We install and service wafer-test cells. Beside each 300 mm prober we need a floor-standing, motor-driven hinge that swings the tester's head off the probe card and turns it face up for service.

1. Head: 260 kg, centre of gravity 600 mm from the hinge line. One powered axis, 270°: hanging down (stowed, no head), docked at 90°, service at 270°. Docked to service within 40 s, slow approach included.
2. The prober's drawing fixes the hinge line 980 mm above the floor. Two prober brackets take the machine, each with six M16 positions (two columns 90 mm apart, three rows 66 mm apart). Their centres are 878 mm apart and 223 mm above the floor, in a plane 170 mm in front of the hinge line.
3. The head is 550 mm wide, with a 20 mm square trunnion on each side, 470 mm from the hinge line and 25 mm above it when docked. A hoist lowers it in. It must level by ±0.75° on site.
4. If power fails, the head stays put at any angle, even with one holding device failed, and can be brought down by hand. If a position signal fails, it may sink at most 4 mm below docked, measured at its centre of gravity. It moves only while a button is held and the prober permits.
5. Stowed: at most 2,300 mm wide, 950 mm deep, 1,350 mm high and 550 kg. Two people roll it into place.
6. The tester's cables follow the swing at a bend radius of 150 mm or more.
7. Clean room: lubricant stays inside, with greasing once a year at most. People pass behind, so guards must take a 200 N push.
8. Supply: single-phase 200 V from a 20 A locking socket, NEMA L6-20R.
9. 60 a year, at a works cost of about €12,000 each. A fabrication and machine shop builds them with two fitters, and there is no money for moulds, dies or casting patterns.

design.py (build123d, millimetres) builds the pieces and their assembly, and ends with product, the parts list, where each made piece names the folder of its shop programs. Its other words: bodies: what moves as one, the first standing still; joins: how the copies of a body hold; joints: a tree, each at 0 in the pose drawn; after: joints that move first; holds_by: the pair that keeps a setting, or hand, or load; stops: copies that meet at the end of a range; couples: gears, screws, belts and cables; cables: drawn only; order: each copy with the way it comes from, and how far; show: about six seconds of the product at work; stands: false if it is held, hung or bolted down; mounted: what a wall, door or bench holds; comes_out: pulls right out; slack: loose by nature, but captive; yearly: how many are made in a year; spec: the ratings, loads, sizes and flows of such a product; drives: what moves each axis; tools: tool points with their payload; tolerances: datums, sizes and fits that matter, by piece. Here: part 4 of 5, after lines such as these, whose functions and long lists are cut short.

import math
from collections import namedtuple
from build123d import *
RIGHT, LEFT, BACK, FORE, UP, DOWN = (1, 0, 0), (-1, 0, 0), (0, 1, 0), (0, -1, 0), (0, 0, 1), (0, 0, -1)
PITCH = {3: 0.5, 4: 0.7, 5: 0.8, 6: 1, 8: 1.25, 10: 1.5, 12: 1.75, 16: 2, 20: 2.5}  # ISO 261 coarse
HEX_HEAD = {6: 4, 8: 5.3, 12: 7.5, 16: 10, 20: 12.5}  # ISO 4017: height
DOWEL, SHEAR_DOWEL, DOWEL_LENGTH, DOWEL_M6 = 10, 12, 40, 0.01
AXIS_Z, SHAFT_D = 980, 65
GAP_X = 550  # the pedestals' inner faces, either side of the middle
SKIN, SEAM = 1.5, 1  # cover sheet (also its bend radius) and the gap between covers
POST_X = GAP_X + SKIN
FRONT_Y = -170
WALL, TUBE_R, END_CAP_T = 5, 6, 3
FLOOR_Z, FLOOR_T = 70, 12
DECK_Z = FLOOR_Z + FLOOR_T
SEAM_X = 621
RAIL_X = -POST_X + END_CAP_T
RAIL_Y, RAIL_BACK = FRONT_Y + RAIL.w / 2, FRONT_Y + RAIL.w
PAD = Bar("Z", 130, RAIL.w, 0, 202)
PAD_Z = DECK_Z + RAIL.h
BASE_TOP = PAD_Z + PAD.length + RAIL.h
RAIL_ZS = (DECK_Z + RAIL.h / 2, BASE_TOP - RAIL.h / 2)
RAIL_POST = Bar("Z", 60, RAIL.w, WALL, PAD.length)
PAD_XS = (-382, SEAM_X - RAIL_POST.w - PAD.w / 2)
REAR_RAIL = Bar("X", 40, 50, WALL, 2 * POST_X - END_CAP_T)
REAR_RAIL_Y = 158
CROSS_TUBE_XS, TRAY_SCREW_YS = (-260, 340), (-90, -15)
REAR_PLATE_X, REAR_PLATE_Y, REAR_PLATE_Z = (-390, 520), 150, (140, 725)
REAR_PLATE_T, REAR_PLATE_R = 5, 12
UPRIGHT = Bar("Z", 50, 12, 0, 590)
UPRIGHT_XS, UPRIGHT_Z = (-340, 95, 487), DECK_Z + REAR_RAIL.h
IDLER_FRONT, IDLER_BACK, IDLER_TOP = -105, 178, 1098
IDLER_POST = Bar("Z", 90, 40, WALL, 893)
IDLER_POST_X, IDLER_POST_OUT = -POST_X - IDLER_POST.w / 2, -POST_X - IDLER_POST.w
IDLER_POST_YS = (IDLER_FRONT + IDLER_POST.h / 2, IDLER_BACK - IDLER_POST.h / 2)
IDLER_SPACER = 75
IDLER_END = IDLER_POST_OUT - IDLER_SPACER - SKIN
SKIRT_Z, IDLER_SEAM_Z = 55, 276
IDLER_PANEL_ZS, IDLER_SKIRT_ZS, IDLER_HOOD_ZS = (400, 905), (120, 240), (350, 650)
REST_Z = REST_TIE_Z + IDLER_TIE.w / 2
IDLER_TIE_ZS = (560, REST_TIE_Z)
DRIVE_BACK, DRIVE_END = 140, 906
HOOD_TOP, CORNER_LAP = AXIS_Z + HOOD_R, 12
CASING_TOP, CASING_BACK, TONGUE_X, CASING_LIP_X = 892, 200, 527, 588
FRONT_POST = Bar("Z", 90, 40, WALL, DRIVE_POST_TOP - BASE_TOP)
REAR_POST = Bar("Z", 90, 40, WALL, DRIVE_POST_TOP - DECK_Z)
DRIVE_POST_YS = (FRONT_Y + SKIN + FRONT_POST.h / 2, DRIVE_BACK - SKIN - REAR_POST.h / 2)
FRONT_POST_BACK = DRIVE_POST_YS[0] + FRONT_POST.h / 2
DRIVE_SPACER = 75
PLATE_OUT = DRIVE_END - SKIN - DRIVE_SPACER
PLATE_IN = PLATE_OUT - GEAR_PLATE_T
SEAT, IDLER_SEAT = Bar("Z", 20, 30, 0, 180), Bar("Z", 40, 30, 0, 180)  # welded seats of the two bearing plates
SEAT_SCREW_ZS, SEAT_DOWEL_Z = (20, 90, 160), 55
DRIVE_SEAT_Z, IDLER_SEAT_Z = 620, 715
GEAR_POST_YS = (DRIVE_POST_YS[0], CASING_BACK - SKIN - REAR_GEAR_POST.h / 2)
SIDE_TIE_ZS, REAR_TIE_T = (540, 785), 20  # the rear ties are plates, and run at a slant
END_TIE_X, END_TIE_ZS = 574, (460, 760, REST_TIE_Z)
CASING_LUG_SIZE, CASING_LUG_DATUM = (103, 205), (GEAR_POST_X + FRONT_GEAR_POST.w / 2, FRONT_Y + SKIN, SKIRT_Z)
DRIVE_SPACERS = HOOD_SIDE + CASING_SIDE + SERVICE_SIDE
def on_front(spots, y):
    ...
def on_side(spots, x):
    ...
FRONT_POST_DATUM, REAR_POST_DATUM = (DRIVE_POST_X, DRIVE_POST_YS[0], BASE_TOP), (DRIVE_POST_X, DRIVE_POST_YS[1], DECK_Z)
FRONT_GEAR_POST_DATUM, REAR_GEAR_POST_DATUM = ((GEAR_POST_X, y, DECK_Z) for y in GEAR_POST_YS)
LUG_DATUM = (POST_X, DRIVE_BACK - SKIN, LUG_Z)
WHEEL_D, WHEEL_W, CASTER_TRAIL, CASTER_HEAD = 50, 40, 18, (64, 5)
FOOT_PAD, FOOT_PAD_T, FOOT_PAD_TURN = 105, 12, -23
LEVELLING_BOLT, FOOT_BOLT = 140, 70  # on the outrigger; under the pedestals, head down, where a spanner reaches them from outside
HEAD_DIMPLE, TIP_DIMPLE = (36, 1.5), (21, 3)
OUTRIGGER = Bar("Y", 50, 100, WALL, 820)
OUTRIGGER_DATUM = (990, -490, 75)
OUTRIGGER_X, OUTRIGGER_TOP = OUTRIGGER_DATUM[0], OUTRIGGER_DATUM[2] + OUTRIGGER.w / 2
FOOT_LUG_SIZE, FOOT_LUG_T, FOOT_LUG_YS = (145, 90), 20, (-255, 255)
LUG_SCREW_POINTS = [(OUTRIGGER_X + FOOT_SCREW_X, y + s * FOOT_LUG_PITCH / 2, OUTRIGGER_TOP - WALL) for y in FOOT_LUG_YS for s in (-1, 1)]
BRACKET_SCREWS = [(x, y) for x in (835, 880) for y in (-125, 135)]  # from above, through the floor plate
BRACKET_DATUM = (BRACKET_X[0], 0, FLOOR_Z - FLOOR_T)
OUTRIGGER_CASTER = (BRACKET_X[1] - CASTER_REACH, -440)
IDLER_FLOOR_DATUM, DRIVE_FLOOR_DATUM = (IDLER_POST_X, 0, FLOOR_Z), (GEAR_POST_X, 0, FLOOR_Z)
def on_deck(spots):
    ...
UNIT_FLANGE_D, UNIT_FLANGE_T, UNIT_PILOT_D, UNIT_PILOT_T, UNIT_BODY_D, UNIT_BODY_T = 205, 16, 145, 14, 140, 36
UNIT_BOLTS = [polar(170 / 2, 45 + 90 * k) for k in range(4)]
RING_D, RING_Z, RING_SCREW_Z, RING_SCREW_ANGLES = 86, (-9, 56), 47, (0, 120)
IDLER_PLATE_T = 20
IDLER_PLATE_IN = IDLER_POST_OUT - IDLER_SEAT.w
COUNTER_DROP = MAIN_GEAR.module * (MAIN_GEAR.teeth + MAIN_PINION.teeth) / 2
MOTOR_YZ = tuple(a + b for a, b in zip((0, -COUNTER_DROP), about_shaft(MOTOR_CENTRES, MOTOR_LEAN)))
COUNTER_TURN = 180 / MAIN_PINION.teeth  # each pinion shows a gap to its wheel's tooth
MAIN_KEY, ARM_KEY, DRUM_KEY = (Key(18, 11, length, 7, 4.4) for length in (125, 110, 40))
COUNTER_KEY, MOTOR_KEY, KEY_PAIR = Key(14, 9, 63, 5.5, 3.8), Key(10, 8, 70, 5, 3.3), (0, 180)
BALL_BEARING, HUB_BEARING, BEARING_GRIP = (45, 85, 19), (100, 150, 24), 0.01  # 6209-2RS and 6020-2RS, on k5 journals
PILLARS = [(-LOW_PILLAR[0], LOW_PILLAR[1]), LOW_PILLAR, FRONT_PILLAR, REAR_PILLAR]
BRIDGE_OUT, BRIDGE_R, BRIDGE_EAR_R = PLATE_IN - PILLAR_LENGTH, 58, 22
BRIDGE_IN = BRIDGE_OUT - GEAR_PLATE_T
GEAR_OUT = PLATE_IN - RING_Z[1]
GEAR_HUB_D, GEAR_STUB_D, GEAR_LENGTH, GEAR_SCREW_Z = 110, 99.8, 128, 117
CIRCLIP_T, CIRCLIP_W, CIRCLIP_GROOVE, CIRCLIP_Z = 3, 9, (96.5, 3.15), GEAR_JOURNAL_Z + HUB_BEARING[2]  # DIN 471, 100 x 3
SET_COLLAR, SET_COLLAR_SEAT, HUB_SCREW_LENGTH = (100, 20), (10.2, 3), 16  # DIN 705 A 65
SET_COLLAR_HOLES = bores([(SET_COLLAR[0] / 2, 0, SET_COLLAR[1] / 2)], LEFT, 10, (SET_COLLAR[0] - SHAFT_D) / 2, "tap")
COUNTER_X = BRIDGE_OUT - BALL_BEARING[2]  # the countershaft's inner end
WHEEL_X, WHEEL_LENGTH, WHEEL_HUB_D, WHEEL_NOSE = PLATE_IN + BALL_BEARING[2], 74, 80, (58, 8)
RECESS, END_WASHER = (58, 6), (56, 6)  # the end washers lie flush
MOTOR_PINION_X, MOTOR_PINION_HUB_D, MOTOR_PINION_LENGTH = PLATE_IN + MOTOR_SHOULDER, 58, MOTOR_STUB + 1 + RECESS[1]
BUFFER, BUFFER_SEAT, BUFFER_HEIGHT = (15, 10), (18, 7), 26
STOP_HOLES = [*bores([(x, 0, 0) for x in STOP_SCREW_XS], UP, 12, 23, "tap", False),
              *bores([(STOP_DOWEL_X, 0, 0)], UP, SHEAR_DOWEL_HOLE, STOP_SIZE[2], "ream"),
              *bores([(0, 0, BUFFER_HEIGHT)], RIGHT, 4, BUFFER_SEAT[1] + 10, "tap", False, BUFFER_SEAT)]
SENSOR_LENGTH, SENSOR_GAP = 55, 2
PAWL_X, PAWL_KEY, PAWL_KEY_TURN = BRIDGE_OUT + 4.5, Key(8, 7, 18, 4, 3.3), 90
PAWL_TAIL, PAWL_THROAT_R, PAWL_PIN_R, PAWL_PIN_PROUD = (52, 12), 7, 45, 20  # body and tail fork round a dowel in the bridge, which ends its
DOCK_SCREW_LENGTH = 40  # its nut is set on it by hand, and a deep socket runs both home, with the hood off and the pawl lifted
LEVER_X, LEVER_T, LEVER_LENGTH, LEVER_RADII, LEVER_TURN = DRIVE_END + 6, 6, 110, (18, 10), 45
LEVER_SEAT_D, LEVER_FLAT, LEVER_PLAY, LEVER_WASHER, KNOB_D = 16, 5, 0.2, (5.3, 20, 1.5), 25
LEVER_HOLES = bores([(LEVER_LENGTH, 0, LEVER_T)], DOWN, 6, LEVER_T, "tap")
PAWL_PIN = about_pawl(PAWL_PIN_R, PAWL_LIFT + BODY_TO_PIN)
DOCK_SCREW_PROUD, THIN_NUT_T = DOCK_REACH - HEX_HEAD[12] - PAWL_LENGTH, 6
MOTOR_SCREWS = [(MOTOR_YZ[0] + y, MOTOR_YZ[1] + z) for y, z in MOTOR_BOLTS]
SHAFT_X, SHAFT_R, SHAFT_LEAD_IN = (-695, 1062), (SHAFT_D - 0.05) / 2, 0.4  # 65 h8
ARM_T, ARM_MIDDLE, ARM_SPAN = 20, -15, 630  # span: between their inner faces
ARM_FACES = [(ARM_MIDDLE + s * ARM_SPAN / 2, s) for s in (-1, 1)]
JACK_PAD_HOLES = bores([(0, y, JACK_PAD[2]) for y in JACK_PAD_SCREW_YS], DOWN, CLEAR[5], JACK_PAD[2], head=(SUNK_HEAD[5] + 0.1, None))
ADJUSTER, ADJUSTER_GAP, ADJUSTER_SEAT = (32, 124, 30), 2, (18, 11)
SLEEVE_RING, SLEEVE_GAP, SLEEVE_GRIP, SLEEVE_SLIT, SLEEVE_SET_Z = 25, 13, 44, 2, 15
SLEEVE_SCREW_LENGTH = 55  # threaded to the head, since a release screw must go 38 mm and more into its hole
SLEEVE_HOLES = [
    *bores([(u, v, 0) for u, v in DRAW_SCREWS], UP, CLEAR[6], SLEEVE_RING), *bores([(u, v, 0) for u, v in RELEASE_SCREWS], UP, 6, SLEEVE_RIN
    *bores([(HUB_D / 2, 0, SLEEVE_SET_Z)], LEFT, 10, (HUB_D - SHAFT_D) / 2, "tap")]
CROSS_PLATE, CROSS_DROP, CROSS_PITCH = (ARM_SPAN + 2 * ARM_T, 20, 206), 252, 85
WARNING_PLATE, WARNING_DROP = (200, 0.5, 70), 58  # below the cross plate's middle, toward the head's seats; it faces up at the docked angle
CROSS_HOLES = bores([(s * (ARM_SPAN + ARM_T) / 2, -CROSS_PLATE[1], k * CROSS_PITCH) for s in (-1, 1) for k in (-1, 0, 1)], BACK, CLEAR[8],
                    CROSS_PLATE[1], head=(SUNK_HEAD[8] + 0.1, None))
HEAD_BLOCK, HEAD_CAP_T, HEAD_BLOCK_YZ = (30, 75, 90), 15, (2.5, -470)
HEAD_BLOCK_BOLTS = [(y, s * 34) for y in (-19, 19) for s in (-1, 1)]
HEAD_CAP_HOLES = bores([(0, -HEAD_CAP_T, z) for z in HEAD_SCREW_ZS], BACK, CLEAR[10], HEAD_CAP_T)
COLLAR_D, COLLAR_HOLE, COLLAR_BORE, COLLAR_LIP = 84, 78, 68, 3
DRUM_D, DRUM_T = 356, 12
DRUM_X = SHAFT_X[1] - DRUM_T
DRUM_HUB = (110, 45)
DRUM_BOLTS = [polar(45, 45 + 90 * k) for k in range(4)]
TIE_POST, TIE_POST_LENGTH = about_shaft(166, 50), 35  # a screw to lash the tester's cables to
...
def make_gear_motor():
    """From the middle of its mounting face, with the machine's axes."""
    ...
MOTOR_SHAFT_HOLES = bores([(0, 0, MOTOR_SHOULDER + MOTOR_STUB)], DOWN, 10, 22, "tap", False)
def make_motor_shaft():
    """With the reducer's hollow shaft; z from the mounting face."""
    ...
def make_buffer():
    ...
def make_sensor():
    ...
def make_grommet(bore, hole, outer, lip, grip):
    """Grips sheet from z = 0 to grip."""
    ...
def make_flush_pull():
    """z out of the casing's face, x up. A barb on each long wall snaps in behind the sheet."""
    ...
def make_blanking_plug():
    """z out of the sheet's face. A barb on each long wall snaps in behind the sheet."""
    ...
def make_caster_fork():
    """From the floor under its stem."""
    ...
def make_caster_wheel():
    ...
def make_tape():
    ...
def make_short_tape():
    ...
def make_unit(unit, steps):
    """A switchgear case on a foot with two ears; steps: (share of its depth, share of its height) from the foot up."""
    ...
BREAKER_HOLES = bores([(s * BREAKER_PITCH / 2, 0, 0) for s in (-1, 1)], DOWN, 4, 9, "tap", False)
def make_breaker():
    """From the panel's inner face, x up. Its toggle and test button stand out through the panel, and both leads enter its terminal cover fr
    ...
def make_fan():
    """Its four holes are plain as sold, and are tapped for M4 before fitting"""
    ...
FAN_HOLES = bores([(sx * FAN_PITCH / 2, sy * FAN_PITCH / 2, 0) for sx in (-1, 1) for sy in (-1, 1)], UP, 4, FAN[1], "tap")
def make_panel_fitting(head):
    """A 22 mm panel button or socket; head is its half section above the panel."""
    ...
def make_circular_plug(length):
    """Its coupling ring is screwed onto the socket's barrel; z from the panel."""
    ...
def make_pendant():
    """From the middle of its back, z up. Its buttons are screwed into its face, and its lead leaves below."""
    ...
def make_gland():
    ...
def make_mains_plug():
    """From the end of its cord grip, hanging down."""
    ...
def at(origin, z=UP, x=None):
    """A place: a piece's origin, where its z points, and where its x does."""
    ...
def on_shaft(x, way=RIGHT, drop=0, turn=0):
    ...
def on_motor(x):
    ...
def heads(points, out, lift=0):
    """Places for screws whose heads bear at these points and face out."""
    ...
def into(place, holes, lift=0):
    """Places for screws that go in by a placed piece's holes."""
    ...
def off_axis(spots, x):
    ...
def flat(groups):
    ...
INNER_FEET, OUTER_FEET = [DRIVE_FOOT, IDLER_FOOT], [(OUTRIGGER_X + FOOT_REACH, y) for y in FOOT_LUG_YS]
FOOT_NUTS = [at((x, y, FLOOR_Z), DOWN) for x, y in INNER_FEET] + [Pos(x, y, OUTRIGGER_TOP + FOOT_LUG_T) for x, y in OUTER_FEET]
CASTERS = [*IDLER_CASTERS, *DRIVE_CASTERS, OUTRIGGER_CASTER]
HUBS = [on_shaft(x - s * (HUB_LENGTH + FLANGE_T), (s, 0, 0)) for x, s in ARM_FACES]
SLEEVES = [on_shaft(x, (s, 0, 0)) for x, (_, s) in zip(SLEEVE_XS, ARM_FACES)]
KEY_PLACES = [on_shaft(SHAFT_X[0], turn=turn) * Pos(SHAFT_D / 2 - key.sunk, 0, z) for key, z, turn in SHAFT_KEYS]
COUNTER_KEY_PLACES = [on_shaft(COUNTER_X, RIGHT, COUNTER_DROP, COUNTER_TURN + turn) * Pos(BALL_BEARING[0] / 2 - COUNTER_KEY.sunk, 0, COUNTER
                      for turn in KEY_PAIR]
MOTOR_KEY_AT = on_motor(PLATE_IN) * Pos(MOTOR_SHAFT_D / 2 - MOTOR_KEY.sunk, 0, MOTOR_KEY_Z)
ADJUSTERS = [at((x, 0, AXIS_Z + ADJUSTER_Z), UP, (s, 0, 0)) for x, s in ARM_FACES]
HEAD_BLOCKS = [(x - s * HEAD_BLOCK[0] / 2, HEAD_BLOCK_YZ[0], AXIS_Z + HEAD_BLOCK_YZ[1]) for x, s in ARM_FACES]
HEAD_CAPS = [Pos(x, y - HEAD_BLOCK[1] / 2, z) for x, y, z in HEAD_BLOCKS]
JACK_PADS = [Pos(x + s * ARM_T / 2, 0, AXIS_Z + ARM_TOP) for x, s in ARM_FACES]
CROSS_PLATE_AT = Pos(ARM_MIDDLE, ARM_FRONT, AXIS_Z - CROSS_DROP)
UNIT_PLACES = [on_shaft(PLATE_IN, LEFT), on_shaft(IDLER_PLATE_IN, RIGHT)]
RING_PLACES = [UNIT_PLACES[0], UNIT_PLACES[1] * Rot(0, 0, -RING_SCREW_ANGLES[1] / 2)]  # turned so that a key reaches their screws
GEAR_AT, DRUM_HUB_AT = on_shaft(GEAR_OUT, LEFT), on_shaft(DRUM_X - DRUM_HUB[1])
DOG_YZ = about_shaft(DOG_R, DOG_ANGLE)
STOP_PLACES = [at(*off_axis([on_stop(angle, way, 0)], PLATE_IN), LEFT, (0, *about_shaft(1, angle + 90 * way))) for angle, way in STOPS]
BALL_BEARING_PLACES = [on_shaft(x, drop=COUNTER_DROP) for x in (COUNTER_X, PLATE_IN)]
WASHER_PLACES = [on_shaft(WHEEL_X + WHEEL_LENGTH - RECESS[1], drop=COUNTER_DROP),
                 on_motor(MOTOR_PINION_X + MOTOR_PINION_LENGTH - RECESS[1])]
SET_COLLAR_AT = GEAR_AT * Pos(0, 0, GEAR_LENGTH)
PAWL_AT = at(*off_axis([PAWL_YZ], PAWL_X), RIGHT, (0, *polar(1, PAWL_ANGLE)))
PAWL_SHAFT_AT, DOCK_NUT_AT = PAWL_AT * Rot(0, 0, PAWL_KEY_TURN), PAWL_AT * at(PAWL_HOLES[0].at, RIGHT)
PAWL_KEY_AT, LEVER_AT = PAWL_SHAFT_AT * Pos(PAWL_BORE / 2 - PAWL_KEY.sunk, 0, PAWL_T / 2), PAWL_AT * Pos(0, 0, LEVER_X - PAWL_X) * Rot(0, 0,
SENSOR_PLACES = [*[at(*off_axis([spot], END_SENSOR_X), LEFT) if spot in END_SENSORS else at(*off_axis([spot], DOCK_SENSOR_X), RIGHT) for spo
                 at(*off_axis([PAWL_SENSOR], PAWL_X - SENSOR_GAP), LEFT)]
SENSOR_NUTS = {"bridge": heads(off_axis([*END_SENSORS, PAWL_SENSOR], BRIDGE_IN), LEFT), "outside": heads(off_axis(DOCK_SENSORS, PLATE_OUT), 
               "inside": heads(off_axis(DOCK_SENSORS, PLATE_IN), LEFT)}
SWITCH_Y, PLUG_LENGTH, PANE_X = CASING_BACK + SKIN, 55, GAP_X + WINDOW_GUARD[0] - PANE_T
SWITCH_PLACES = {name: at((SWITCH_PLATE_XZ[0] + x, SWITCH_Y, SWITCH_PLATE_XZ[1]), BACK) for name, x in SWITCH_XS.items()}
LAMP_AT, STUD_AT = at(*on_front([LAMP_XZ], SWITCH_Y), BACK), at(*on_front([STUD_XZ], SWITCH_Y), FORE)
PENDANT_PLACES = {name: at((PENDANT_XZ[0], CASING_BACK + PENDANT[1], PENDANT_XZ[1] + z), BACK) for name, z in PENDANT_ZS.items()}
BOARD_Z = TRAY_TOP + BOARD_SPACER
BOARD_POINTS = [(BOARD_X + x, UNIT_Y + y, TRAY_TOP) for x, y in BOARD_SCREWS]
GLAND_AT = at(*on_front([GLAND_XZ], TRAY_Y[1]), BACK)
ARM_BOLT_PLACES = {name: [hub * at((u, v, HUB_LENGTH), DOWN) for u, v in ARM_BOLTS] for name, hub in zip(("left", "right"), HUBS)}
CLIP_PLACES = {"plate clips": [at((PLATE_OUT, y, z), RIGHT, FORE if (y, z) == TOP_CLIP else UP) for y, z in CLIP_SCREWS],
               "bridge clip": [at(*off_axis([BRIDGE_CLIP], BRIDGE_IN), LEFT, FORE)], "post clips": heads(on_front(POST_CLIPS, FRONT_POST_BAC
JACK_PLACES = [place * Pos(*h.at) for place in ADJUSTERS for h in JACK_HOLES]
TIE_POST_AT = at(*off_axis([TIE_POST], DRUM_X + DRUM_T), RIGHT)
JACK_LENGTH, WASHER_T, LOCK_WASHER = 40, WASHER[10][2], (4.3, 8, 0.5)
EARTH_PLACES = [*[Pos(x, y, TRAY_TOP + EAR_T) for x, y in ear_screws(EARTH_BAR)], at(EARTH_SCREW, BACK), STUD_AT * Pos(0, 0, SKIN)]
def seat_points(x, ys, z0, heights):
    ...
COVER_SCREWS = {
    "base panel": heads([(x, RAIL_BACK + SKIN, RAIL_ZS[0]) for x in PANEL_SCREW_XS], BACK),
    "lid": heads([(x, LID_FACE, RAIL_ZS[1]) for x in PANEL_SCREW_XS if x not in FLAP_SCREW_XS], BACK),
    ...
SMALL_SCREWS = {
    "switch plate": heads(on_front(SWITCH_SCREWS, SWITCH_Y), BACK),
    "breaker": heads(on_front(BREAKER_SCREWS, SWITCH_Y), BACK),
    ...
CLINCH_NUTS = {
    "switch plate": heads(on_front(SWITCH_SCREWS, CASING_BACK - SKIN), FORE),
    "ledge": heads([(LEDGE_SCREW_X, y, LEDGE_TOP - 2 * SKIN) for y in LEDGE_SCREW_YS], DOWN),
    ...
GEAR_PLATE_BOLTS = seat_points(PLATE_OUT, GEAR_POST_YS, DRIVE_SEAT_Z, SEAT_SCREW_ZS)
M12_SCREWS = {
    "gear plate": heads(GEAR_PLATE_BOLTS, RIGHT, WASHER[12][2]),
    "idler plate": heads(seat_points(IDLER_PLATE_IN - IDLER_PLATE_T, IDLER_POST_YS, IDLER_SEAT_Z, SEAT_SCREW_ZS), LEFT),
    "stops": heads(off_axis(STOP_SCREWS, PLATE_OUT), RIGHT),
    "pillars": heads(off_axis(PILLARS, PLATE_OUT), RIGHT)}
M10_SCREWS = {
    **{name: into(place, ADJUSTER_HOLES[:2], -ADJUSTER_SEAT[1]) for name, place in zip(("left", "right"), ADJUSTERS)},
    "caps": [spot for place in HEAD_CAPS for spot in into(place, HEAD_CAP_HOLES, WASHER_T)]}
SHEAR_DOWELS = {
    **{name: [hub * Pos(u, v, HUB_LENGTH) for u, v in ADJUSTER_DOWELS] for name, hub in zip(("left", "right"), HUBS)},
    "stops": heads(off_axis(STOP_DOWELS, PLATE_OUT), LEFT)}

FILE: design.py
M8_LONG_SCREWS = {
    name: heads([(x - s * HEAD_BLOCK[0] / 2, y + u, z + v) for u, v in HEAD_BLOCK_BOLTS], (-s, 0, 0))
    for name, (x, y, z), (_, s) in zip(("left block", "right block"), HEAD_BLOCKS, ARM_FACES)}
SLEEVE_SCREWS = {name: into(place, SLEEVE_HOLES[:6]) + into(place, SLEEVE_HOLES[6:8], SLEEVE_SCREW_LENGTH - SLEEVE_RING - SLEEVE_GAP)
                 for name, place in zip(("left", "right"), SLEEVES)}
HUB_SET_SCREWS = [hub * at((SHAFT_D / 2 - MAIN_KEY.sunk + MAIN_KEY.h + HUB_SCREW_LENGTH, 0, z), RIGHT)
                  for hub, z in ((GEAR_AT, GEAR_SCREW_Z), (DRUM_HUB_AT, DRUM_HUB[1] / 2), *[(sleeve, SLEEVE_SET_Z) for sleeve in SLEEVES])]
HUB_SET_SCREWS += [SET_COLLAR_AT * at((SHAFT_D / 2 - SET_COLLAR_SEAT[1] + HUB_SCREW_LENGTH, 0, SET_COLLAR[1] / 2), RIGHT)]

if __name__ == "__main__":
    cover_screw, small_screw, fan_screw = make_button_screw(5, 10), make_button_screw(4, 8), make_button_screw(4, 10)
    m12, arm_bolt, m10, m8, m8_long = (make_cap_screw(*size) for size in ((12, 45), (12, 35), (10, 35), (8, 30), (8, 45)))
    sleeve_screw, bridge_screw, blanking_plug = make_hex_bolt(6, SLEEVE_SCREW_LENGTH), make_sunk_screw(12, 40), make_blanking_plug()
    outrigger_screw, jack_screw, motor_screw, board_screw = (make_cap_screw(*size) for size in ((12, 25), (12, JACK_LENGTH), (10, 40), (3, 6)))
    cross_screw, pad_screw, dowel, shear_dowel = make_sunk_screw(8, 40), make_sunk_screw(5, 12), make_dowel(DOWEL), make_dowel(SHEAR_DOWEL)
    unit_bolt, foot_bolt, sunk_screw = make_hex_bolt(16, 35), make_hex_bolt(20, FOOT_BOLT), make_sunk_screw(10, 25)
    levelling_bolt, ring_screw, hub_screw = make_hex_bolt(20, LEVELLING_BOLT), make_set_screw(10), make_set_screw(HUB_SCREW_LENGTH)
    washer, m12_washer, clinch_nut, board_nut, clip = make_washer(10), make_washer(12), make_clinch_nut(4), make_clinch_nut(3), make_cable_clip()
    foot_nut, thin_nut, panel_nut = make_nut(20, HEXAGON[20], 10), make_nut(12, HEXAGON[12], THIN_NUT_T), make_nut(SWITCH_D, 25, 4)
    idler_spacer, drive_spacer = make_spacer(5, 8, IDLER_SPACER, 8), make_spacer(5, 8, DRIVE_SPACER, 8)
    board_spacer = make_spacer(3, 5.5, BOARD_SPACER, 5)
    rail, pad, cross_tube, upright, idler_post = make_base_rail(), make_prober_pad(), make_cross_tube(), make_upright(), make_idler_post()
    side_tie, end_tie, seat, cap, lug, floor_pad = make_side_tie(), make_end_tie(), make_seat_block(), make_outrigger_cap(), make_foot_lug(), make_floor_pad()
    fork, wheel, housing, ring = make_caster_fork(), make_caster_wheel(), make_bearing_housing(), make_bearing_ring()
    inner_ring, outer_ring, main_key, counter_key = make_inner_ring(BALL_BEARING), make_outer_ring(BALL_BEARING), make_key(MAIN_KEY), make_key(COUNTER_KEY)
    idler_tie, idler_seat, rear_tie, shaft_rest = make_idler_tie(), make_idler_seat(), make_rear_tie(), make_shaft_rest()
    pillar, end_washer, stop_block, buffer, sensor = make_pillar(), make_end_washer(), make_stop_block(), make_buffer(), make_sensor()
    hub, sleeve, arm, adjuster = make_arm_hub(), make_taper_sleeve(), make_arm(), make_adjuster_block()
    head_block, head_cap, jack_pad, guard = make_head_block(), make_head_cap(), make_jack_pad(), make_cable_guard()
    cover_lug, arm_key, tape, collar = make_cover_lug(), make_key(ARM_KEY), make_tape(), make_grommet(COLLAR_BORE, COLLAR_HOLE, COLLAR_D, COLLAR_LIP, SKIN)
    button = make_panel_fitting([(14.5, 0), (14.5, 8), (11.5, 8), (11.5, 10, 2), (0, 10)])
    mushroom = make_panel_fitting([(14.5, 0), (14.5, 12), (9, 12), (9, 20), (20, 20), (20, 30, 6), (0, 32)])
    socket = make_panel_fitting([(14, 0), (14, 3), (11, 3), (11, 14), (9, 14), (9, 4), (0, 4)])
    rail_cap, lock_washer = make_rail_cap(), make_round(rectangle(LOCK_WASHER[0] / 2, LOCK_WASHER[1] / 2, 0, LOCK_WASHER[2]))
    duct_grommet = make_grommet(DUCT_D - 6, DUCT_D, DUCT_D + 8, 2, LEDGE_X + SKIN + TRAY_T - TRAY_X[1])
    assembly = Compound(children=[
        *[Pos(RAIL_X, RAIL_Y, z) * rail for z in RAIL_ZS],  # Base rail
        *[Pos(-POST_X, RAIL_Y, z) * rail_cap for z in RAIL_ZS],  # Rail cap
        Pos(POST_X - END_CAP_T, REAR_RAIL_Y, DECK_Z + REAR_RAIL.h / 2) * Rot(90, 0, 0) * rail_cap,  # Rail cap-3
        Pos(PAD_XS[0], RAIL_Y, PAD_Z) * pad,  # Prober pad-1
        Pos(PAD_XS[1], RAIL_Y, PAD_Z + PAD.length) * Rot(0, 180, 0) * pad,  # Prober pad-2
        Pos(SEAM_X - RAIL_POST.w / 2, RAIL_Y, PAD_Z) * make_rail_post(),  # Rail post-1
        Pos(-POST_X, FRONT_Y, PAD_Z) * make_window_block(),  # Window block-1
        Pos(-POST_X, REAR_RAIL_Y, DECK_Z + REAR_RAIL.h / 2) * make_rear_rail(),  # Rear rail-1
        *[Pos(x, RAIL_BACK, RAIL_ZS[0]) * cross_tube for x in CROSS_TUBE_XS],  # Cross tube
        *[Pos(x, REAR_PLATE_Y + 1 + REAR_PLATE_T + UPRIGHT.h / 2, UPRIGHT_Z) * upright for x in UPRIGHT_XS],  # Upright
        Pos(IDLER_FLOOR_DATUM) * make_idler_floor_plate(),  # Idler floor plate-1
        *[Pos(IDLER_POST_X, y, DECK_Z) * idler_post for y in IDLER_POST_YS],  # Idler post
        *[Pos(IDLER_POST_X, IDLER_FRONT + IDLER_POST.h, z) * idler_tie for z in IDLER_TIE_ZS],  # Idler tie
        Pos(-POST_X, RAIL_BACK, DECK_Z) * make_idler_link(),  # Idler link-1
        Pos(DRIVE_FLOOR_DATUM) * make_drive_floor_plate(),  # Drive floor plate-1
        Pos(FRONT_POST_DATUM) * make_front_post(),  # Front post-1
        Pos(REAR_POST_DATUM) * make_rear_post(),  # Rear post-1
        Pos(FRONT_GEAR_POST_DATUM) * make_front_gear_post(),  # Front gear post-1
        Pos(REAR_GEAR_POST_DATUM) * make_rear_gear_post(),  # Rear gear post-1
        *[Pos(POST_X + FRONT_POST.w, DRIVE_POST_YS[0], z) * side_tie for z in SIDE_TIE_ZS],  # Side tie
        *[Pos(POST_X + REAR_POST.w, DRIVE_POST_YS[1], z) * rear_tie for z in SIDE_TIE_ZS],  # Rear tie
        *[Pos(END_TIE_X, FRONT_POST_BACK, z) * end_tie for z in END_TIE_ZS],  # End tie
        *[Pos(x, 0, REST_Z) * shaft_rest for x in (END_TIE_X, IDLER_POST_X)],  # Shaft rest
        *[Pos(PLATE_IN - SEAT.w / 2, y, DRIVE_SEAT_Z) * seat for y in GEAR_POST_YS],  # Seat block
        *[Pos(IDLER_PLATE_IN + IDLER_SEAT.w / 2, y, IDLER_SEAT_Z) * Rot(0, 0, 180) * idler_seat for y in IDLER_POST_YS],  # Idler seat
        Pos(CASING_LUG_DATUM) * make_casing_lug(),  # Casing lug-1
        Pos(LUG_DATUM) * cover_lug,  # Cover lug-1
        Pos(IDLER_LUG_AT) * Rot(0, 0, -90) * cover_lug,  # Cover lug-2
        Pos(0, REAR_PLATE_Y + 1, 0) * make_rear_plate(),  # Rear plate-1
        Pos(OUTRIGGER_DATUM) * make_outrigger_beam(),  # Outrigger beam-1
        *[Pos(OUTRIGGER_DATUM) * Pos(0, y, 0) * cap for y in (-END_CAP_T, OUTRIGGER.length)],  # Outrigger cap
        Pos(BRACKET_DATUM) * make_outrigger_bracket(),  # Outrigger bracket-1
        Pos(*OUTRIGGER_CASTER, FLOOR_Z) * make_caster_lug(),  # Caster lug-1
        *[Pos(OUTRIGGER_X, y, OUTRIGGER_TOP) * lug for y in FOOT_LUG_YS],  # Foot lug
        *[place * outrigger_screw for place in heads(LUG_SCREW_POINTS, DOWN) + heads(on_deck(BRACKET_SCREWS), UP)],  # Outrigger screw
        *[Pos(x, y, 0) * Rot(0, 0, FOOT_PAD_TURN * (k == 0)) * floor_pad for k, (x, y) in enumerate(INNER_FEET + OUTER_FEET)],  # Floor pad
        *[at((x, y, FOOT_PAD_T - HEAD_DIMPLE[1] + HEX_HEAD[20]), DOWN) * foot_bolt for x, y in INNER_FEET],  # Foot bolt
        *[Pos(x, y, FOOT_PAD_T - TIP_DIMPLE[1] + LEVELLING_BOLT) * levelling_bolt for x, y in OUTER_FEET],  # Levelling bolt
        *[place * foot_nut for place in FOOT_NUTS],  # Levelling nut
        *[Pos(x, y, 0) * Rot(0, 0, 180) * fork for x, y in CASTERS],  # Caster fork
        *[at((x, y - CASTER_TRAIL, WHEEL_D / 2), RIGHT) * wheel for x, y in CASTERS],  # Caster wheel
        Pos(PLATE_IN, 0, AXIS_Z) * make_gear_plate(),  # Gear plate-1
        Pos(IDLER_PLATE_IN, 0, AXIS_Z) * make_idler_plate(),  # Idler plate-1
        *[at(p, LEFT) * dowel for p in seat_points(PLATE_OUT, GEAR_POST_YS, DRIVE_SEAT_Z, [SEAT_DOWEL_Z])],  # Dowel
        *[at(p, RIGHT) * dowel for p in seat_points(IDLER_PLATE_IN - IDLER_PLATE_T, IDLER_POST_YS, IDLER_SEAT_Z, [SEAT_DOWEL_Z])],  # Dowel
        at(*off_axis([PAWL_PIN], BRIDGE_OUT + PAWL_PIN_PROUD), LEFT) * dowel,  # Dowel-5
        *[place * shear_dowel for place in flat(SHEAR_DOWELS)],  # Shear dowel
        *[place * m12_washer for place in heads(GEAR_PLATE_BOLTS, RIGHT)],  # Plate washer
        *[place * housing for place in UNIT_PLACES],  # Main bearing housing
        *[place * ring for place in RING_PLACES],  # Main bearing ring

        *[place * Pos(u, v, UNIT_FLANGE_T) * unit_bolt for place in UNIT_PLACES for u, v in UNIT_BOLTS],  # Bearing bolt
        *[spot * ring_screw for place in RING_PLACES for spot in into(place, RING_HOLES, 10 - RING_D / 2 + SHAFT_R)],  # Ring screw
        *[at(p, RIGHT) * pillar for p in off_axis(PILLARS, BRIDGE_OUT)],  # Pillar
        Pos(BRIDGE_OUT, 0, AXIS_Z) * make_bridge(),  # Bridge-1
        *[place * bridge_screw for place in heads(off_axis(PILLARS, BRIDGE_IN), LEFT, -0.05)],  # Bridge screw
        PAWL_SHAFT_AT * make_pawl_shaft(),  # Pawl shaft-1
        PAWL_KEY_AT * make_key(PAWL_KEY),  # Pawl key-1
        PAWL_AT * make_dock_pawl(),  # Dock pawl-1
        DOCK_NUT_AT * thin_nut,  # Dock stop nut-1
        DOCK_NUT_AT * Pos(0, 0, DOCK_SCREW_PROUD) * make_hex_bolt(12, DOCK_SCREW_LENGTH),  # Dock stop screw-1
        LEVER_AT * make_pawl_lever(),  # Pawl lever-1
        LEVER_AT * Pos(0, 0, LEVER_T) * make_round(rectangle(LEVER_WASHER[0] / 2, LEVER_WASHER[1] / 2, 0, LEVER_WASHER[2])),  # Lever washer-1
        LEVER_AT * Pos(LEVER_HOLES[0].at) * make_knob(),  # Lever knob-1
        on_shaft(BRIDGE_OUT, LEFT) * make_outer_ring(HUB_BEARING),  # Hub bearing outer ring-1
        on_shaft(BRIDGE_OUT, LEFT) * make_inner_ring(HUB_BEARING),  # Hub bearing inner ring-1
        *[place * outer_ring for place in BALL_BEARING_PLACES],  # Counter bearing outer ring
        *[place * inner_ring for place in BALL_BEARING_PLACES],  # Counter bearing inner ring
        on_shaft(COUNTER_X, RIGHT, COUNTER_DROP, COUNTER_TURN) * make_countershaft(),  # Countershaft-1
        *[place * counter_key for place in COUNTER_KEY_PLACES],  # Counter key
        on_shaft(WHEEL_X, RIGHT, COUNTER_DROP, COUNTER_TURN) * make_counter_gear(),  # Counter gear-1
        Pos(*off_axis([MOTOR_YZ], PLATE_IN)) * make_gear_motor(),  # Gear motor-1
        on_motor(PLATE_IN) * make_motor_shaft(),  # Gear motor shaft-1
        *[place * motor_screw for place in heads(off_axis(MOTOR_SCREWS, PLATE_OUT), RIGHT)],  # Motor screw
        MOTOR_KEY_AT * make_key(MOTOR_KEY),  # Motor key-1
        on_motor(MOTOR_PINION_X) * make_motor_pinion(),  # Motor pinion-1
        *[place * end_washer for place in WASHER_PLACES],  # End washer
        *[place * Pos(0, 0, END_WASHER[1]) * sunk_screw for place in WASHER_PLACES],  # Shaft end screw with thread lock
        *[place * stop_block for place in STOP_PLACES],  # Stop block
        *[spot * buffer for place in STOP_PLACES for spot in into(place, STOP_HOLES[-1:], -BUFFER_SEAT[1])],  # Stop buffer
        *[place * sensor for place in SENSOR_PLACES],  # Position sensor
        *[place * thin_nut for place in flat(SENSOR_NUTS)],  # Sensor nut
        *[place * clip for place in flat(CLIP_PLACES)],  # Cable clip
        on_shaft(SHAFT_X[0]) * make_main_shaft(),  # Main shaft-1
        *[place * main_key for place in KEY_PLACES[:2]],  # Main key
        KEY_PLACES[2] * make_key(DRUM_KEY),  # Drum key-1
        *[place * arm_key for place in KEY_PLACES[3:]],  # Arm key
        GEAR_AT * make_main_gear(),  # Main gear-1
        GEAR_AT * Pos(0, 0, CIRCLIP_Z) * make_circlip(),  # Circlip-1
        SET_COLLAR_AT * make_set_collar(),  # Set collar-1
        at(*off_axis([DOG_YZ], GEAR_OUT), RIGHT) * make_stop_dog(),  # Stop dog-1
        *[place * hub_screw for place in HUB_SET_SCREWS],  # Hub set screw
        *[place * hub for place in HUBS],  # Arm hub
        *[place * sleeve for place in SLEEVES],  # Taper sleeve
        *[place * sleeve_screw for place in flat(SLEEVE_SCREWS)],  # Sleeve screw
        *[Pos(x - ARM_T * (s < 0), 0, AXIS_Z) * arm for x, s in ARM_FACES],  # Arm
        *[place * m12_washer for place in flat(ARM_BOLT_PLACES)],  # Arm washer
        *[place * Pos(0, 0, WASHER[12][2]) * arm_bolt for place in flat(ARM_BOLT_PLACES)],  # Arm bolt
        *[place * adjuster for place in ADJUSTERS],  # Adjuster block
        *[place * jack_pad for place in JACK_PADS],  # Jack pad
        *[spot * pad_screw for place in JACK_PADS for spot in into(place, JACK_PAD_HOLES, -0.05)],  # Jack pad screw
        *[place * thin_nut for place in JACK_PLACES],  # Jack nut
        *[place * Pos(0, 0, JACK_LENGTH - ADJUSTER[2] - ADJUSTER_GAP) * jack_screw for place in JACK_PLACES],  # Jack screw
        CROSS_PLATE_AT * make_cross_plate(),  # Cross plate-1
        *[place * cross_screw for place in into(CROSS_PLATE_AT, CROSS_HOLES, -0.05)],  # Cross plate screw
        CROSS_PLATE_AT * Pos(0, -CROSS_PLATE[1], -WARNING_DROP) * make_warning_plate(),  # Warning plate-1
        *[Pos(p) * head_block for p in HEAD_BLOCKS],  # Head block
        *[place * head_cap for place in HEAD_CAPS],  # Head cap
        DRUM_HUB_AT * make_drum_hub(),  # Drum hub-1
        Pos(DRUM_X, 0, AXIS_Z) * make_drum_flange(),  # Drum flange-1
        TIE_POST_AT * make_nut(8, HEXAGON[8], 6.8),  # Lock nut-1
        TIE_POST_AT * Pos(0, 0, TIE_POST_LENGTH - DRUM_T) * make_hex_bolt(8, TIE_POST_LENGTH),  # Tie post-1
        Pos(SHAFT_X[1], 0, AXIS_Z) * make_guard_carrier(),  # Guard carrier-1
        *[Pos(SHAFT_X[1], y, AXIS_Z + z) * Rot(angle, 0, 0) * guard for (y, z), angle, _ in GUARDS],  # Cable guard
        *[on_shaft(x) * collar for x in (GAP_X, -POST_X)],  # Shaft collar
        Pos(GAP_X, 0, 0) * make_inner_panel(),  # Inner panel-1
        Pos(GAP_X, 0, 0) * make_inner_hood(),  # Inner hood-1
        Pos(GAP_X, 0, 0) * make_inner_hood_end(),  # Inner hood end-1
        Pos(GAP_X, 0, 0) * make_drive_hood(),  # Drive hood-1
        Pos(DRIVE_END - SKIN, 0, 0) * make_drive_hood_end(),  # Drive hood end-1
        Pos(DRIVE_END - SKIN, 0, 0) * make_service_panel(),  # Service panel-1
        Pos(SEAM_X + SEAM, 0, 0) * make_drive_hood_corner(),  # Drive hood corner-1
        Pos(GAP_X, 0, 0) * make_window_guard(),  # Window guard-1
        Pos(PANE_X, *PANE_YZ) * make_window_pane(),  # Window pane-1
        Pos(0, 0, DECK_Z) * make_drip_tray(),  # Drip tray-1
        Pos(GAP_X, 0, 0) * make_drive_casing(),  # Drive casing-1
        Pos(GAP_X, 0, 0) * make_casing_return(),  # Casing return-1
        Pos(DRIVE_END, 0, 0) * make_motor_panel(),  # Motor panel-1
        Pos(TONGUE_X, FRONT_Y, SKIRT_Z) * make_toe_strip(),  # Toe strip-1
        *[place * drive_spacer for place in heads(on_side(DRIVE_SPACERS, PLATE_OUT), RIGHT)],  # Drive spacer
        at(*on_front([PULL_XZ], FRONT_Y), FORE) * make_flush_pull(),  # Flush pull-1
        Pos(SWITCH_PLATE_XZ[0], CASING_BACK, SWITCH_PLATE_XZ[1]) * make_switch_plate(),  # Switch plate-1
        Pos(LEDGE_X, 0, 0) * make_ledge_wall(),  # Ledge wall-1
        Pos(LEDGE_X, 0, 0) * make_ledge_cover(),  # Ledge cover-1
        Pos(FLAP_X[0], LID_FACE, BASE_TOP) * make_ledge_flap(),  # Ledge flap-1
        Pos(-GAP_X, 0, 0) * make_idler_panel(),  # Idler panel-1
        Pos(-GAP_X, 0, 0) * make_idler_hood(),  # Idler hood-1
        Pos(IDLER_END, 0, 0) * make_idler_hood_end(),  # Idler hood end-1
        Pos(IDLER_HOOD_X - SKIN, 0, 0) * make_idler_hood_corner(),  # Idler hood corner-1
        Pos(-GAP_X, 0, 0) * make_idler_cap(),  # Idler cap-1
        Pos(-POST_X - RIM_T, 0, 0) * make_idler_cap_rim(),  # Idler cap rim-1
        *[Pos(*spot, top) * blanking_plug for spot, top in ((DRIVE_PLUG_XY, HOOD_TOP), (IDLER_PLUG_XY, IDLER_TOP))],  # Blanking plug
        Pos(-GAP_X, 0, 0) * make_idler_skirt(),  # Idler skirt-1
        *[place * idler_spacer for place in heads(on_side(idler_spots(IDLER_SKIRT_ZS + IDLER_HOOD_ZS), IDLER_POST_OUT), LEFT)],  # Idler spacer
        Pos(0, RAIL_BACK, 0) * make_base_panel(),  # Base panel-1
        Pos(STRIP_X[0], STRIP_Y[0], BASE_TOP) * make_blue_cover(),  # Blue cover-1
        *[Pos(x, 0, 0) * tape for x in TAPE_XS],  # Tape
        Pos(SHORT_TAPE_X, 0, 0) * make_short_tape(),  # Short tape-1
        Pos(TRAY_DATUM) * make_electrics_tray(),  # Electrics tray-1
        Pos(0, 0, PAD_Z + TRAY_H) * make_tray_lid(),  # Tray lid-1
        at(*on_side([DUCT_YZ], TRAY_X[1] - TRAY_T), RIGHT) * duct_grommet,  # Duct grommet-1
        Pos(EARTH_BAR.x, UNIT_Y, TRAY_TOP) * make_unit(EARTH_BAR, [(1, 1)]),  # Earth bar-1
        *[place * lock_washer for place in EARTH_PLACES],  # Toothed lock washer
        Pos(MAINS_BLOCK.x, UNIT_Y, TRAY_TOP) * make_unit(MAINS_BLOCK, [(1, 0.65), (0.4, 1)]),  # Mains terminal block-1
        at(*on_front([BREAKER_XZ], CASING_BACK), BACK) * make_breaker(),  # Breaker-1
        LAMP_AT * make_panel_fitting([(14.5, 0), (14.5, 5), (12, 5), (12, 12, 5), (0, 12)]),  # Power lamp-1
        STUD_AT * make_earth_stud(),  # Earth stud-1
        STUD_AT * Pos(0, 0, SKIN + LOCK_WASHER[2]) * make_nut(4, HEXAGON[4], 3.2),  # Earth nut-1
        Pos(FILTER.x, UNIT_Y, TRAY_TOP) * make_unit(FILTER, [(1, 0.6), (0.7, 1)]),  # Line filter-1
        Pos(CONTACTOR.x, UNIT_Y, TRAY_TOP) * make_unit(CONTACTOR, [(1, 0.65), (0.5, 0.92), (0.12, 1)]),  # Contactor-1
        Pos(SUPPLY.x, UNIT_Y, TRAY_TOP) * make_unit(SUPPLY, [(1, 0.85), (0.7, 1)]),  # Power supply-1
        Pos(INVERTER.x, UNIT_Y, TRAY_TOP) * make_unit(INVERTER, [(1, 0.8), (0.6, 1)]),  # Inverter-1
        Pos(RESISTOR.x, UNIT_Y, TRAY_TOP) * make_unit(RESISTOR, [(1, 0.6), (0.4, 1)]),  # Braking resistor-1
        at(*on_front([FAN_XZ], TRAY_Y[1] - TRAY_T), FORE) * make_fan(),  # Fan-1
        *[place * fan_screw for place in heads(on_front(FAN_SCREWS, TRAY_Y[1]), BACK)],  # Fan screw
        *[at((x, y, PAD_Z), DOWN) * board_nut for x, y, _ in BOARD_POINTS],  # Board nut
        *[Pos(p) * board_spacer for p in BOARD_POINTS],  # Board spacer
        Pos(BOARD_X, UNIT_Y, BOARD_Z) * make_relay_board(),  # Relay board-1
        *[Pos(p) * Pos(0, 0, BOARD_SPACER + BOARD[2]) * board_screw for p in BOARD_POINTS],  # Board screw
        GLAND_AT * make_gland(),  # Mains gland-1
        GLAND_AT * Pos(0, 0, -TRAY_T - 5) * make_nut(16, 22, 5),  # Gland nut-1
        Pos(PLUG_AT) * make_mains_plug(),  # Mains plug-1
        SWITCH_PLACES["stop"] * mushroom,  # Stop button-1
        SWITCH_PLACES["prober"] * socket,  # Prober socket-1
        SWITCH_PLACES["prober"] * make_circular_plug(36),  # Storage plug-1
        SWITCH_PLACES["pendant"] * socket,  # Pendant socket-1
        SWITCH_PLACES["pendant"] * make_circular_plug(PLUG_LENGTH),  # Pendant plug-1
        Pos(*on_front([PENDANT_XZ], CASING_BACK)) * make_pendant(),  # Pendant-1
        PENDANT_PLACES["stop"] * mushroom,  # Pendant stop button-1
        *[PENDANT_PLACES[name] * button for name in ("raise", "lower")],  # Run button
        *[place * Pos(0, 0, -SKIN - 4) * panel_nut for place in (*SWITCH_PLACES.values(), LAMP_AT)],  # Panel nut
        *[place * cover_screw for place in flat(COVER_SCREWS)],  # Cover screw with thread lock
        *[place * small_screw for place in flat(SMALL_SCREWS)],  # Small screw
        *[place * clinch_nut for place in flat(CLINCH_NUTS)],  # Clinch nut
        *[place * m12 for place in flat(M12_SCREWS)],  # Plate screw
        *[place * m10 for place in flat(M10_SCREWS)],  # Flange screw
        *[place * m8 for place in heads(off_axis(DRUM_BOLTS, SHAFT_X[1] + CARRIER_T), RIGHT)],  # Drum screw
        *[place * m8_long for place in flat(M8_LONG_SCREWS)],  # Block screw
        *[spot * washer for place in HEAD_CAPS for spot in into(place, HEAD_CAP_HOLES)],  # Washer
    ])


# ================================================================ product
WHITE, BLACK, BLACKENED = "#e4e2e4 paint", "#1b1b1c paint", "blackened steel"
S235, DC01, C45, GEAR_STEEL = "mild steel S235", "steel DC01", "steel C45", "alloy steel 42CrMo4"


def made(material, finish, *names):
    return {name: {"folder": name.lower().replace(" ", "_"), "material": material, "finish": finish} for name in names}


def bought(what, finish=None, grams=None, threads=None, **more):
    return {"bought": what, **{k: v for k, v in dict(finish=finish, grams=grams, threads=threads, **more).items() if v}}


def thread(male, d, start, end, pitch=None):
    return {"male": male, "d": d, "pitch": pitch or PITCH[d], "from": [0, 0, start], "to": [0, 0, end]}


def tapped(holes):
    return [{"male": False, "d": h.d, "pitch": h.pitch, "from": list(h.at), "to": [a + w * h.depth for a, w in zip(h.at, h.way)]} for h in holes]


def spacer(d, length, stud):
    return bought(f"hexagon spacer M{d} x {length}, male and female", "zinc steel", None,
                  [thread(True, d, 0, -stud), thread(False, d, length, length - min(12, length - 3))])


def copies(name, *numbers):
    return [f"{name}-{k}" for k in numbers]


def first(name, count):
    return copies(name, *range(1, count + 1))


def used(name, groups, *uses):
    """The copies of a screw that serve these uses."""
    owners = [use for use, places in groups.items() for _ in places]
    return [f"{name}-{k}" for k, use in enumerate(owners, 1) if use in uses]


def put(names, way=None, travel=None):
    step = {"put": [names] if isinstance(names, str) else names}
    return {**step, "from": list(way), "travel": travel} if way else step


def led(names, *moves):
    return {**put(names), "path": [list(move) for move in moves]}


def group(name, steps):
    return {"group": name, "steps": steps}


cover_screws = lambda *uses: used("Cover screw with thread lock", COVER_SCREWS, *uses)
small_screws = lambda *uses: used("Small screw", SMALL_SCREWS, *uses)
clinch_nuts = lambda *uses: used("Clinch nut", CLINCH_NUTS, *uses)
plate_screws = lambda *uses: used("Plate screw", M12_SCREWS, *uses)
flange_screws = lambda *uses: used("Flange screw", M10_SCREWS, *uses)
block_screws = lambda *uses: used("Block screw", M8_LONG_SCREWS, *uses)
shear_dowels = lambda *uses: used("Shear dowel", SHEAR_DOWELS, *uses)
cable_clips = lambda *uses: used("Cable clip", CLIP_PLACES, *uses)
sensor_nuts = lambda *uses: used("Sensor nut", SENSOR_NUTS, *uses)
arm_bolts = lambda *uses: used("Arm bolt", ARM_BOLT_PLACES, *uses)
arm_washers = lambda *uses: used("Arm washer", ARM_BOLT_PLACES, *uses)

MOTOR = ("helical-hypoid gear motor, size 090, 100:1, efficiency 0.9 running and 0.8 starting, with plug-in output shaft 35 x 80; motor IEC 71, 0.4 kW, "
         "3-phase 200 V, with two independent spring-applied 24 V 15 W brakes of 4 N m each, a release lever on one of them and a hexagon for a hand "
         "crank; 242 N m at its output, which is rated for 500")
MAIN_BEARING, COUNTER_BEARING, GEAR_BEARING = "flange ball bearing unit UCFC213, self-aligning, sealed", "ball bearing 6209-2RS", "ball bearing 6020-2RS"
CASTER = "heavy swivel caster 50 mm, 250 kg, M12 stem"  # those under the drive carry about 170 kg each
HAND_STATION = "pendant station with latching emergency stop (two NC contacts), two hold-to-run buttons, 24 V 3 A, magnet back and 4 m spiral lead"
PANEL_THREAD = [thread(True, SWITCH_D, 0, -14, 1)]
SOCKET_THREADS, PLUG_THREAD = [*PANEL_THREAD, thread(True, SWITCH_D, 3, 14, 1)], [thread(False, SWITCH_D, 5, 14, 1)]
# Cap screws are class 12.9, the sleeves' and the dock stop's screws 10.9, all tightened by torque; set screws and casters' stems go in with thread lock.
PIECES = {
    **made(S235, WHITE, "Base rail", "Rail cap", "Prober pad", "Rail post", "Window block", "Rear rail", "Cross tube", "Upright", "Idler floor plate",
           "Idler post", "Idler tie",
           "Idler link", "Drive floor plate", "Front post", "Rear post", "Front gear post", "Rear gear post", "Side tie", "End tie", "Seat block",
           "Rear tie", "Idler seat", "Shaft rest", "Casing lug", "Cover lug", "Idler cap rim"),
    **made(S235, BLACK, "Outrigger beam", "Outrigger cap", "Outrigger bracket", "Caster lug", "Foot lug", "Guard carrier", "Cable guard"),
    **made(S235, "zinc steel", "Floor pad"),
    **made(S235, BLACKENED, "Gear plate", "Idler plate", "Bridge", "Arm", "Cross plate", "Head block", "Head cap", "Drum hub", "Pillar", "End washer",
           "Pawl lever"),
    **made(C45, BLACKENED, "Main shaft", "Arm hub", "Taper sleeve", "Stop block", "Adjuster block", "Jack pad", "Dock pawl"),
    **made(GEAR_STEEL, BLACKENED, "Stop dog", "Pawl shaft"),
    **made(GEAR_STEEL, "steel", "Main gear", "Countershaft", "Counter gear", "Motor pinion"),
    **made("aluminium 5052-H32", BLACK, "Rear plate", "Drum flange"),
    **made(DC01, WHITE, "Inner panel", "Inner hood", "Inner hood end", "Drive hood", "Drive hood end", "Drive hood corner", "Drive casing",
           "Casing return", "Service panel", "Motor panel", "Toe strip", "Switch plate",
           "Ledge wall", "Ledge cover", "Ledge flap", "Idler panel", "Idler hood", "Idler hood end", "Idler hood corner", "Idler cap", "Idler skirt",
           "Base panel"),
    **made(DC01, BLACK, "Window guard"),
    **made("acrylic", "#4a1218 plastic", "Window pane"),
    **made(DC01, "#27308c paint", "Blue cover"),
    **made("galvanised steel DX51D", "zinc steel", "Electrics tray", "Tray lid", "Drip tray"),
    **made("FR4", "green plastic", "Relay board"),
    "Gear motor": bought(MOTOR, "#2c4a68 paint", 23000, tapped(MOTOR_HOLES)),
    "Gear motor shaft": bought(MOTOR, "steel", 3000, tapped(MOTOR_SHAFT_HOLES)),
    "Main bearing housing": bought(MAIN_BEARING, "#2c4a68 paint", 4300),
    "Main bearing ring": bought(MAIN_BEARING, "steel", 1200, tapped(RING_HOLES)),
    "Counter bearing outer ring": bought(COUNTER_BEARING, "steel", 270),

    "Counter bearing inner ring": bought(COUNTER_BEARING, "steel", 140),
    "Hub bearing outer ring": bought(GEAR_BEARING, "steel", 780),
    "Hub bearing inner ring": bought(GEAR_BEARING, "steel", 470),
    "Caster fork": bought(CASTER, BLACKENED, 450, [thread(True, 12, FLOOR_Z, DECK_Z)]),
    "Caster wheel": bought(CASTER, "black plastic", 90),
    "Stop buffer": bought("urethane buffer 15 x 10 with M4 stud", "#c8802a rubber", 5, [thread(True, 4, 0, -8)]),
    "Position sensor": bought("inductive proximity sensor M12, shielded for flush mounting, 4 mm, 24 V, NPN normally closed", "nickel", 35,
                              [thread(True, 12, 1, SENSOR_LENGTH, 1)]),
    "Circlip": bought("circlip DIN 471 100 x 3", BLACKENED, material="spring steel", flexible=True),
    "Set collar": bought("set collar DIN 705 A 65", BLACKENED, threads=tapped(SET_COLLAR_HOLES), material=S235),
    "Lever washer": bought("wide washer 5.3 x 20 x 1.5", "zinc steel", material=S235),
    "Lever knob": bought("ball knob DIN 319, 25 mm, with M6 stud", "black plastic", 14, [thread(True, 6, 0, -LEVER_T)]),
    "Blanking plug": bought("oblong snap-in blanking cap for a 22 x 56 slot", "#e4e2e4 plastic", material="PA6"),
    "Cable clip": bought("rubber-lined steel P-clip DIN 3016, 11 x 12, for M5", "zinc steel", 5),
    "Shaft collar": bought("open rubber grommet 68 x 78 x 1.5", "black rubber", material="rubber NBR"),
    "Duct grommet": bought("open rubber grommet 54 x 60 x 5.5", "black rubber", material="rubber NBR"),
    **{name: bought("self-adhesive PVC tape 50 mm", "#e6d23c plastic", material="PVC", flexible=True) for name in ("Tape", "Short tape")},
    "Flush pull": bought("snap-in flush pull for a 26 x 90 cut-out", "#e4e2e4 plastic", material="ABS"),
    "Warning plate": bought("self-adhesive aluminium warning plate 200 x 70 x 0.5, printed: TIGHTEN PROBER TIES BEFORE HANGING HEAD. "
                            "LEAVE TIGHT UNTIL HEAD IS OFF", "#e6c81e paint", material="aluminium 5052-H32"),
    "Toothed lock washer": bought("toothed lock washer DIN 6798 A M4", "zinc steel", material="spring steel"),
    "Earth bar": bought("brass earth terminal bar, 6 ways", "brass", 50),
    "Mains terminal block": bought("covered mains terminal block, 2-pole, 250 V 20 A", "black plastic", 50),
    "Breaker": bought("earth-leakage circuit breaker and main switch for panel mounting, 2-pole, 200 V 10 A 30 mA, with test button, padlock hasp "
                      "and terminal cover", "#d8d8d0 plastic", 350, tapped(BREAKER_HOLES)),
    "Power lamp": bought("LED pilot lamp 22 mm, 200 V AC 1 W, with covered terminals", "#f0f0e8 plastic", 25, PANEL_THREAD),
    "Line filter": bought("mains line filter 250 V 10 A", "nickel", 300),
    "Contactor": bought("contactor, 3-pole, 200 V 9 A, coil 24 V DC 2.4 W", "#55585c plastic", 450),
    "Power supply": bought("enclosed power supply, 200 V AC to 24 V 3.2 A, fused, adjustable, set to 26 V", "aluminium", 350),
    "Inverter": bought("inverter 0.55 kW, single-phase 200 V in, 3-phase 3 A out, with brake chopper and safe torque off", "#303236 plastic", 1000),
    "Braking resistor": bought("braking resistor 200 ohm 150 W in an aluminium case, with thermal switch", "aluminium", 220),
    "Fan": bought("axial fan 80 x 25, 24 V 2 W", "black plastic", 90, tapped(FAN_HOLES)),
    "Stop button": bought("emergency stop button 22 mm, latching, two NC contacts, 24 V 3 A", "#c0281e plastic", 60, PANEL_THREAD),
    "Pendant": bought(HAND_STATION, "#e6c81e plastic", 350, tapped(PENDANT_HOLES)),
    "Pendant stop button": bought(HAND_STATION, "#c0281e plastic", 60, PANEL_THREAD),
    "Run button": bought(HAND_STATION, "#1f7a3a plastic", 30, PANEL_THREAD),
    "Pendant socket": bought("keyed circular socket 22 mm, 7-pole, 24 V 5 A", "nickel", 35, SOCKET_THREADS),
    "Pendant plug": bought("keyed circular plug 22 mm, 7-pole, 24 V 5 A, with cord grip", "nickel", 45, PLUG_THREAD),
    "Prober socket": bought("keyed circular socket 22 mm, 6-pole, 24 V 5 A", "nickel", 35, SOCKET_THREADS),
    "Storage plug": bought("keyed circular shorting plug 22 mm, 6-pole, with 1-2, 3-4 and 5-6 linked", "nickel", 35, PLUG_THREAD),
    **{name: bought(f"dowel pin ISO 8735 A {d} m6 x {DOWEL_LENGTH}, hardened, with pulling thread", "steel", material="bearing steel 100Cr6")
       for name, d in (("Dowel", DOWEL), ("Shear dowel", SHEAR_DOWEL))},
    "Panel nut": bought("panel nut M22 x 1", "nickel", 5, [thread(False, SWITCH_D, 0, 4, 1)]),
    "Mains gland": bought("GLAND M16"),
    "Gland nut": bought("gland lock nut M16 x 1.5", "black plastic", 2, [thread(False, 16, 0, 5, 1.5)]),
    "Mains plug": bought("twist-lock mains plug NEMA L6-20P, 250 V 20 A", "#2a2a2c plastic", 160),
    "Drive spacer": spacer(5, DRIVE_SPACER, 8), "Idler spacer": spacer(5, IDLER_SPACER, 8), "Board spacer": spacer(3, BOARD_SPACER, 5),
    **{name: bought(f"parallel key DIN 6885 A {key.w} x {key.h} x {key.length}", "steel", material=C45)
       for name, key in (("Main key", MAIN_KEY), ("Arm key", ARM_KEY), ("Drum key", DRUM_KEY), ("Counter key", COUNTER_KEY),
                         ("Motor key", MOTOR_KEY), ("Pawl key", PAWL_KEY))},
    **{name: bought(size, BLACKENED) for name, size in (
        ("Plate screw", "ISO4762 M12x45"), ("Jack screw", f"ISO4762 M12x{JACK_LENGTH}"), ("Jack nut", "ISO4035 M12"), ("Outrigger screw", "ISO4762 M12x25"),
        ("Flange screw", "ISO4762 M10x35"), ("Arm bolt", "ISO4762 M12x35"), ("Motor screw", "ISO4762 M10x40"), ("Plate washer", "ISO7089 M12"),
        ("Dock stop screw", f"ISO4017 M12x{DOCK_SCREW_LENGTH}"), ("Dock stop nut", "ISO4035 M12"), ("Bridge screw", "ISO10642 M12x40"),
        ("Jack pad screw", "ISO10642 M5x12"),
        ("Drum screw", "ISO4762 M8x30"), ("Block screw", "ISO4762 M8x45"), ("Sleeve screw", f"ISO4017 M6x{SLEEVE_SCREW_LENGTH}"),
        ("Shaft end screw with thread lock", "ISO10642 M10x25"),
        ("Levelling bolt", f"ISO4017 M20x{LEVELLING_BOLT}"), ("Foot bolt", f"ISO4017 M20x{FOOT_BOLT}"), ("Arm washer", "ISO7089 M12"),
        ("Levelling nut", "ISO4035 M20"), ("Lock nut", "ISO4032 M8"), ("Washer", "ISO7089 M10"),
        ("Tie post", f"ISO4017 M8x{TIE_POST_LENGTH}"), ("Ring screw", "ISO4026 M10x10"), ("Hub set screw", f"ISO4026 M10x{HUB_SCREW_LENGTH}"))},
    **{name: bought(size, "zinc steel") for name, size in (
        ("Cover screw with thread lock", "ISO7380 M5x10"), ("Small screw", "ISO7380 M4x8"), ("Fan screw", "ISO7380 M4x10"),
        ("Board screw", "ISO4762 M3x6"), ("Bearing bolt", "ISO4017 M16x35"),
        ("Cross plate screw", "ISO10642 M8x40"), ("Sensor nut", "ISO4035 M12x1"), ("Clinch nut", "CLINCH M4"), ("Board nut", "CLINCH M3"),
        ("Earth stud", f"STUD M4x{STUD_LENGTH}"), ("Earth nut", "ISO4032 M4"))}}

SWING = ["Main shaft-1", "Drum key-1", "Main gear-1", "Hub bearing inner ring-1", "Stop dog-1", "Drum hub-1", "Drum flange-1", "Guard carrier-1",
         "Tie post-1", "Lock nut-1", "Circlip-1", "Set collar-1",
         *[c for name in ("Main key", "Main bearing ring", "Arm key", "Arm hub", "Taper sleeve", "Adjuster block", "Cable guard") for c in first(name, 2)],
         *first("Ring screw", 4), *first("Hub set screw", len(HUB_SET_SCREWS)), *first("Sleeve screw", len(flat(SLEEVE_SCREWS))), *first("Drum screw", 4),
         *shear_dowels("left", "right"), *flange_screws("left", "right")]
ARMS = [*[c for name in ("Arm", "Jack pad", "Head block", "Head cap") for c in first(name, 2)], *first("Jack pad screw", 4), "Cross plate-1",
        *first("Cross plate screw", 6), "Warning plate-1", *arm_bolts("left", "right"), *arm_washers("left", "right"), *block_screws(*M8_LONG_SCREWS),
        *first("Washer", 4), *flange_screws("caps")]
PAWL = ["Pawl shaft-1", "Pawl key-1", "Dock pawl-1", "Pawl lever-1", "Lever washer-1", "Lever knob-1", *cover_screws("lever")]
JACKS = {f"jack screw {k}": [f"Jack screw-{k}", f"Jack nut-{k}"] for k in range(1, len(JACK_PLACES) + 1)}
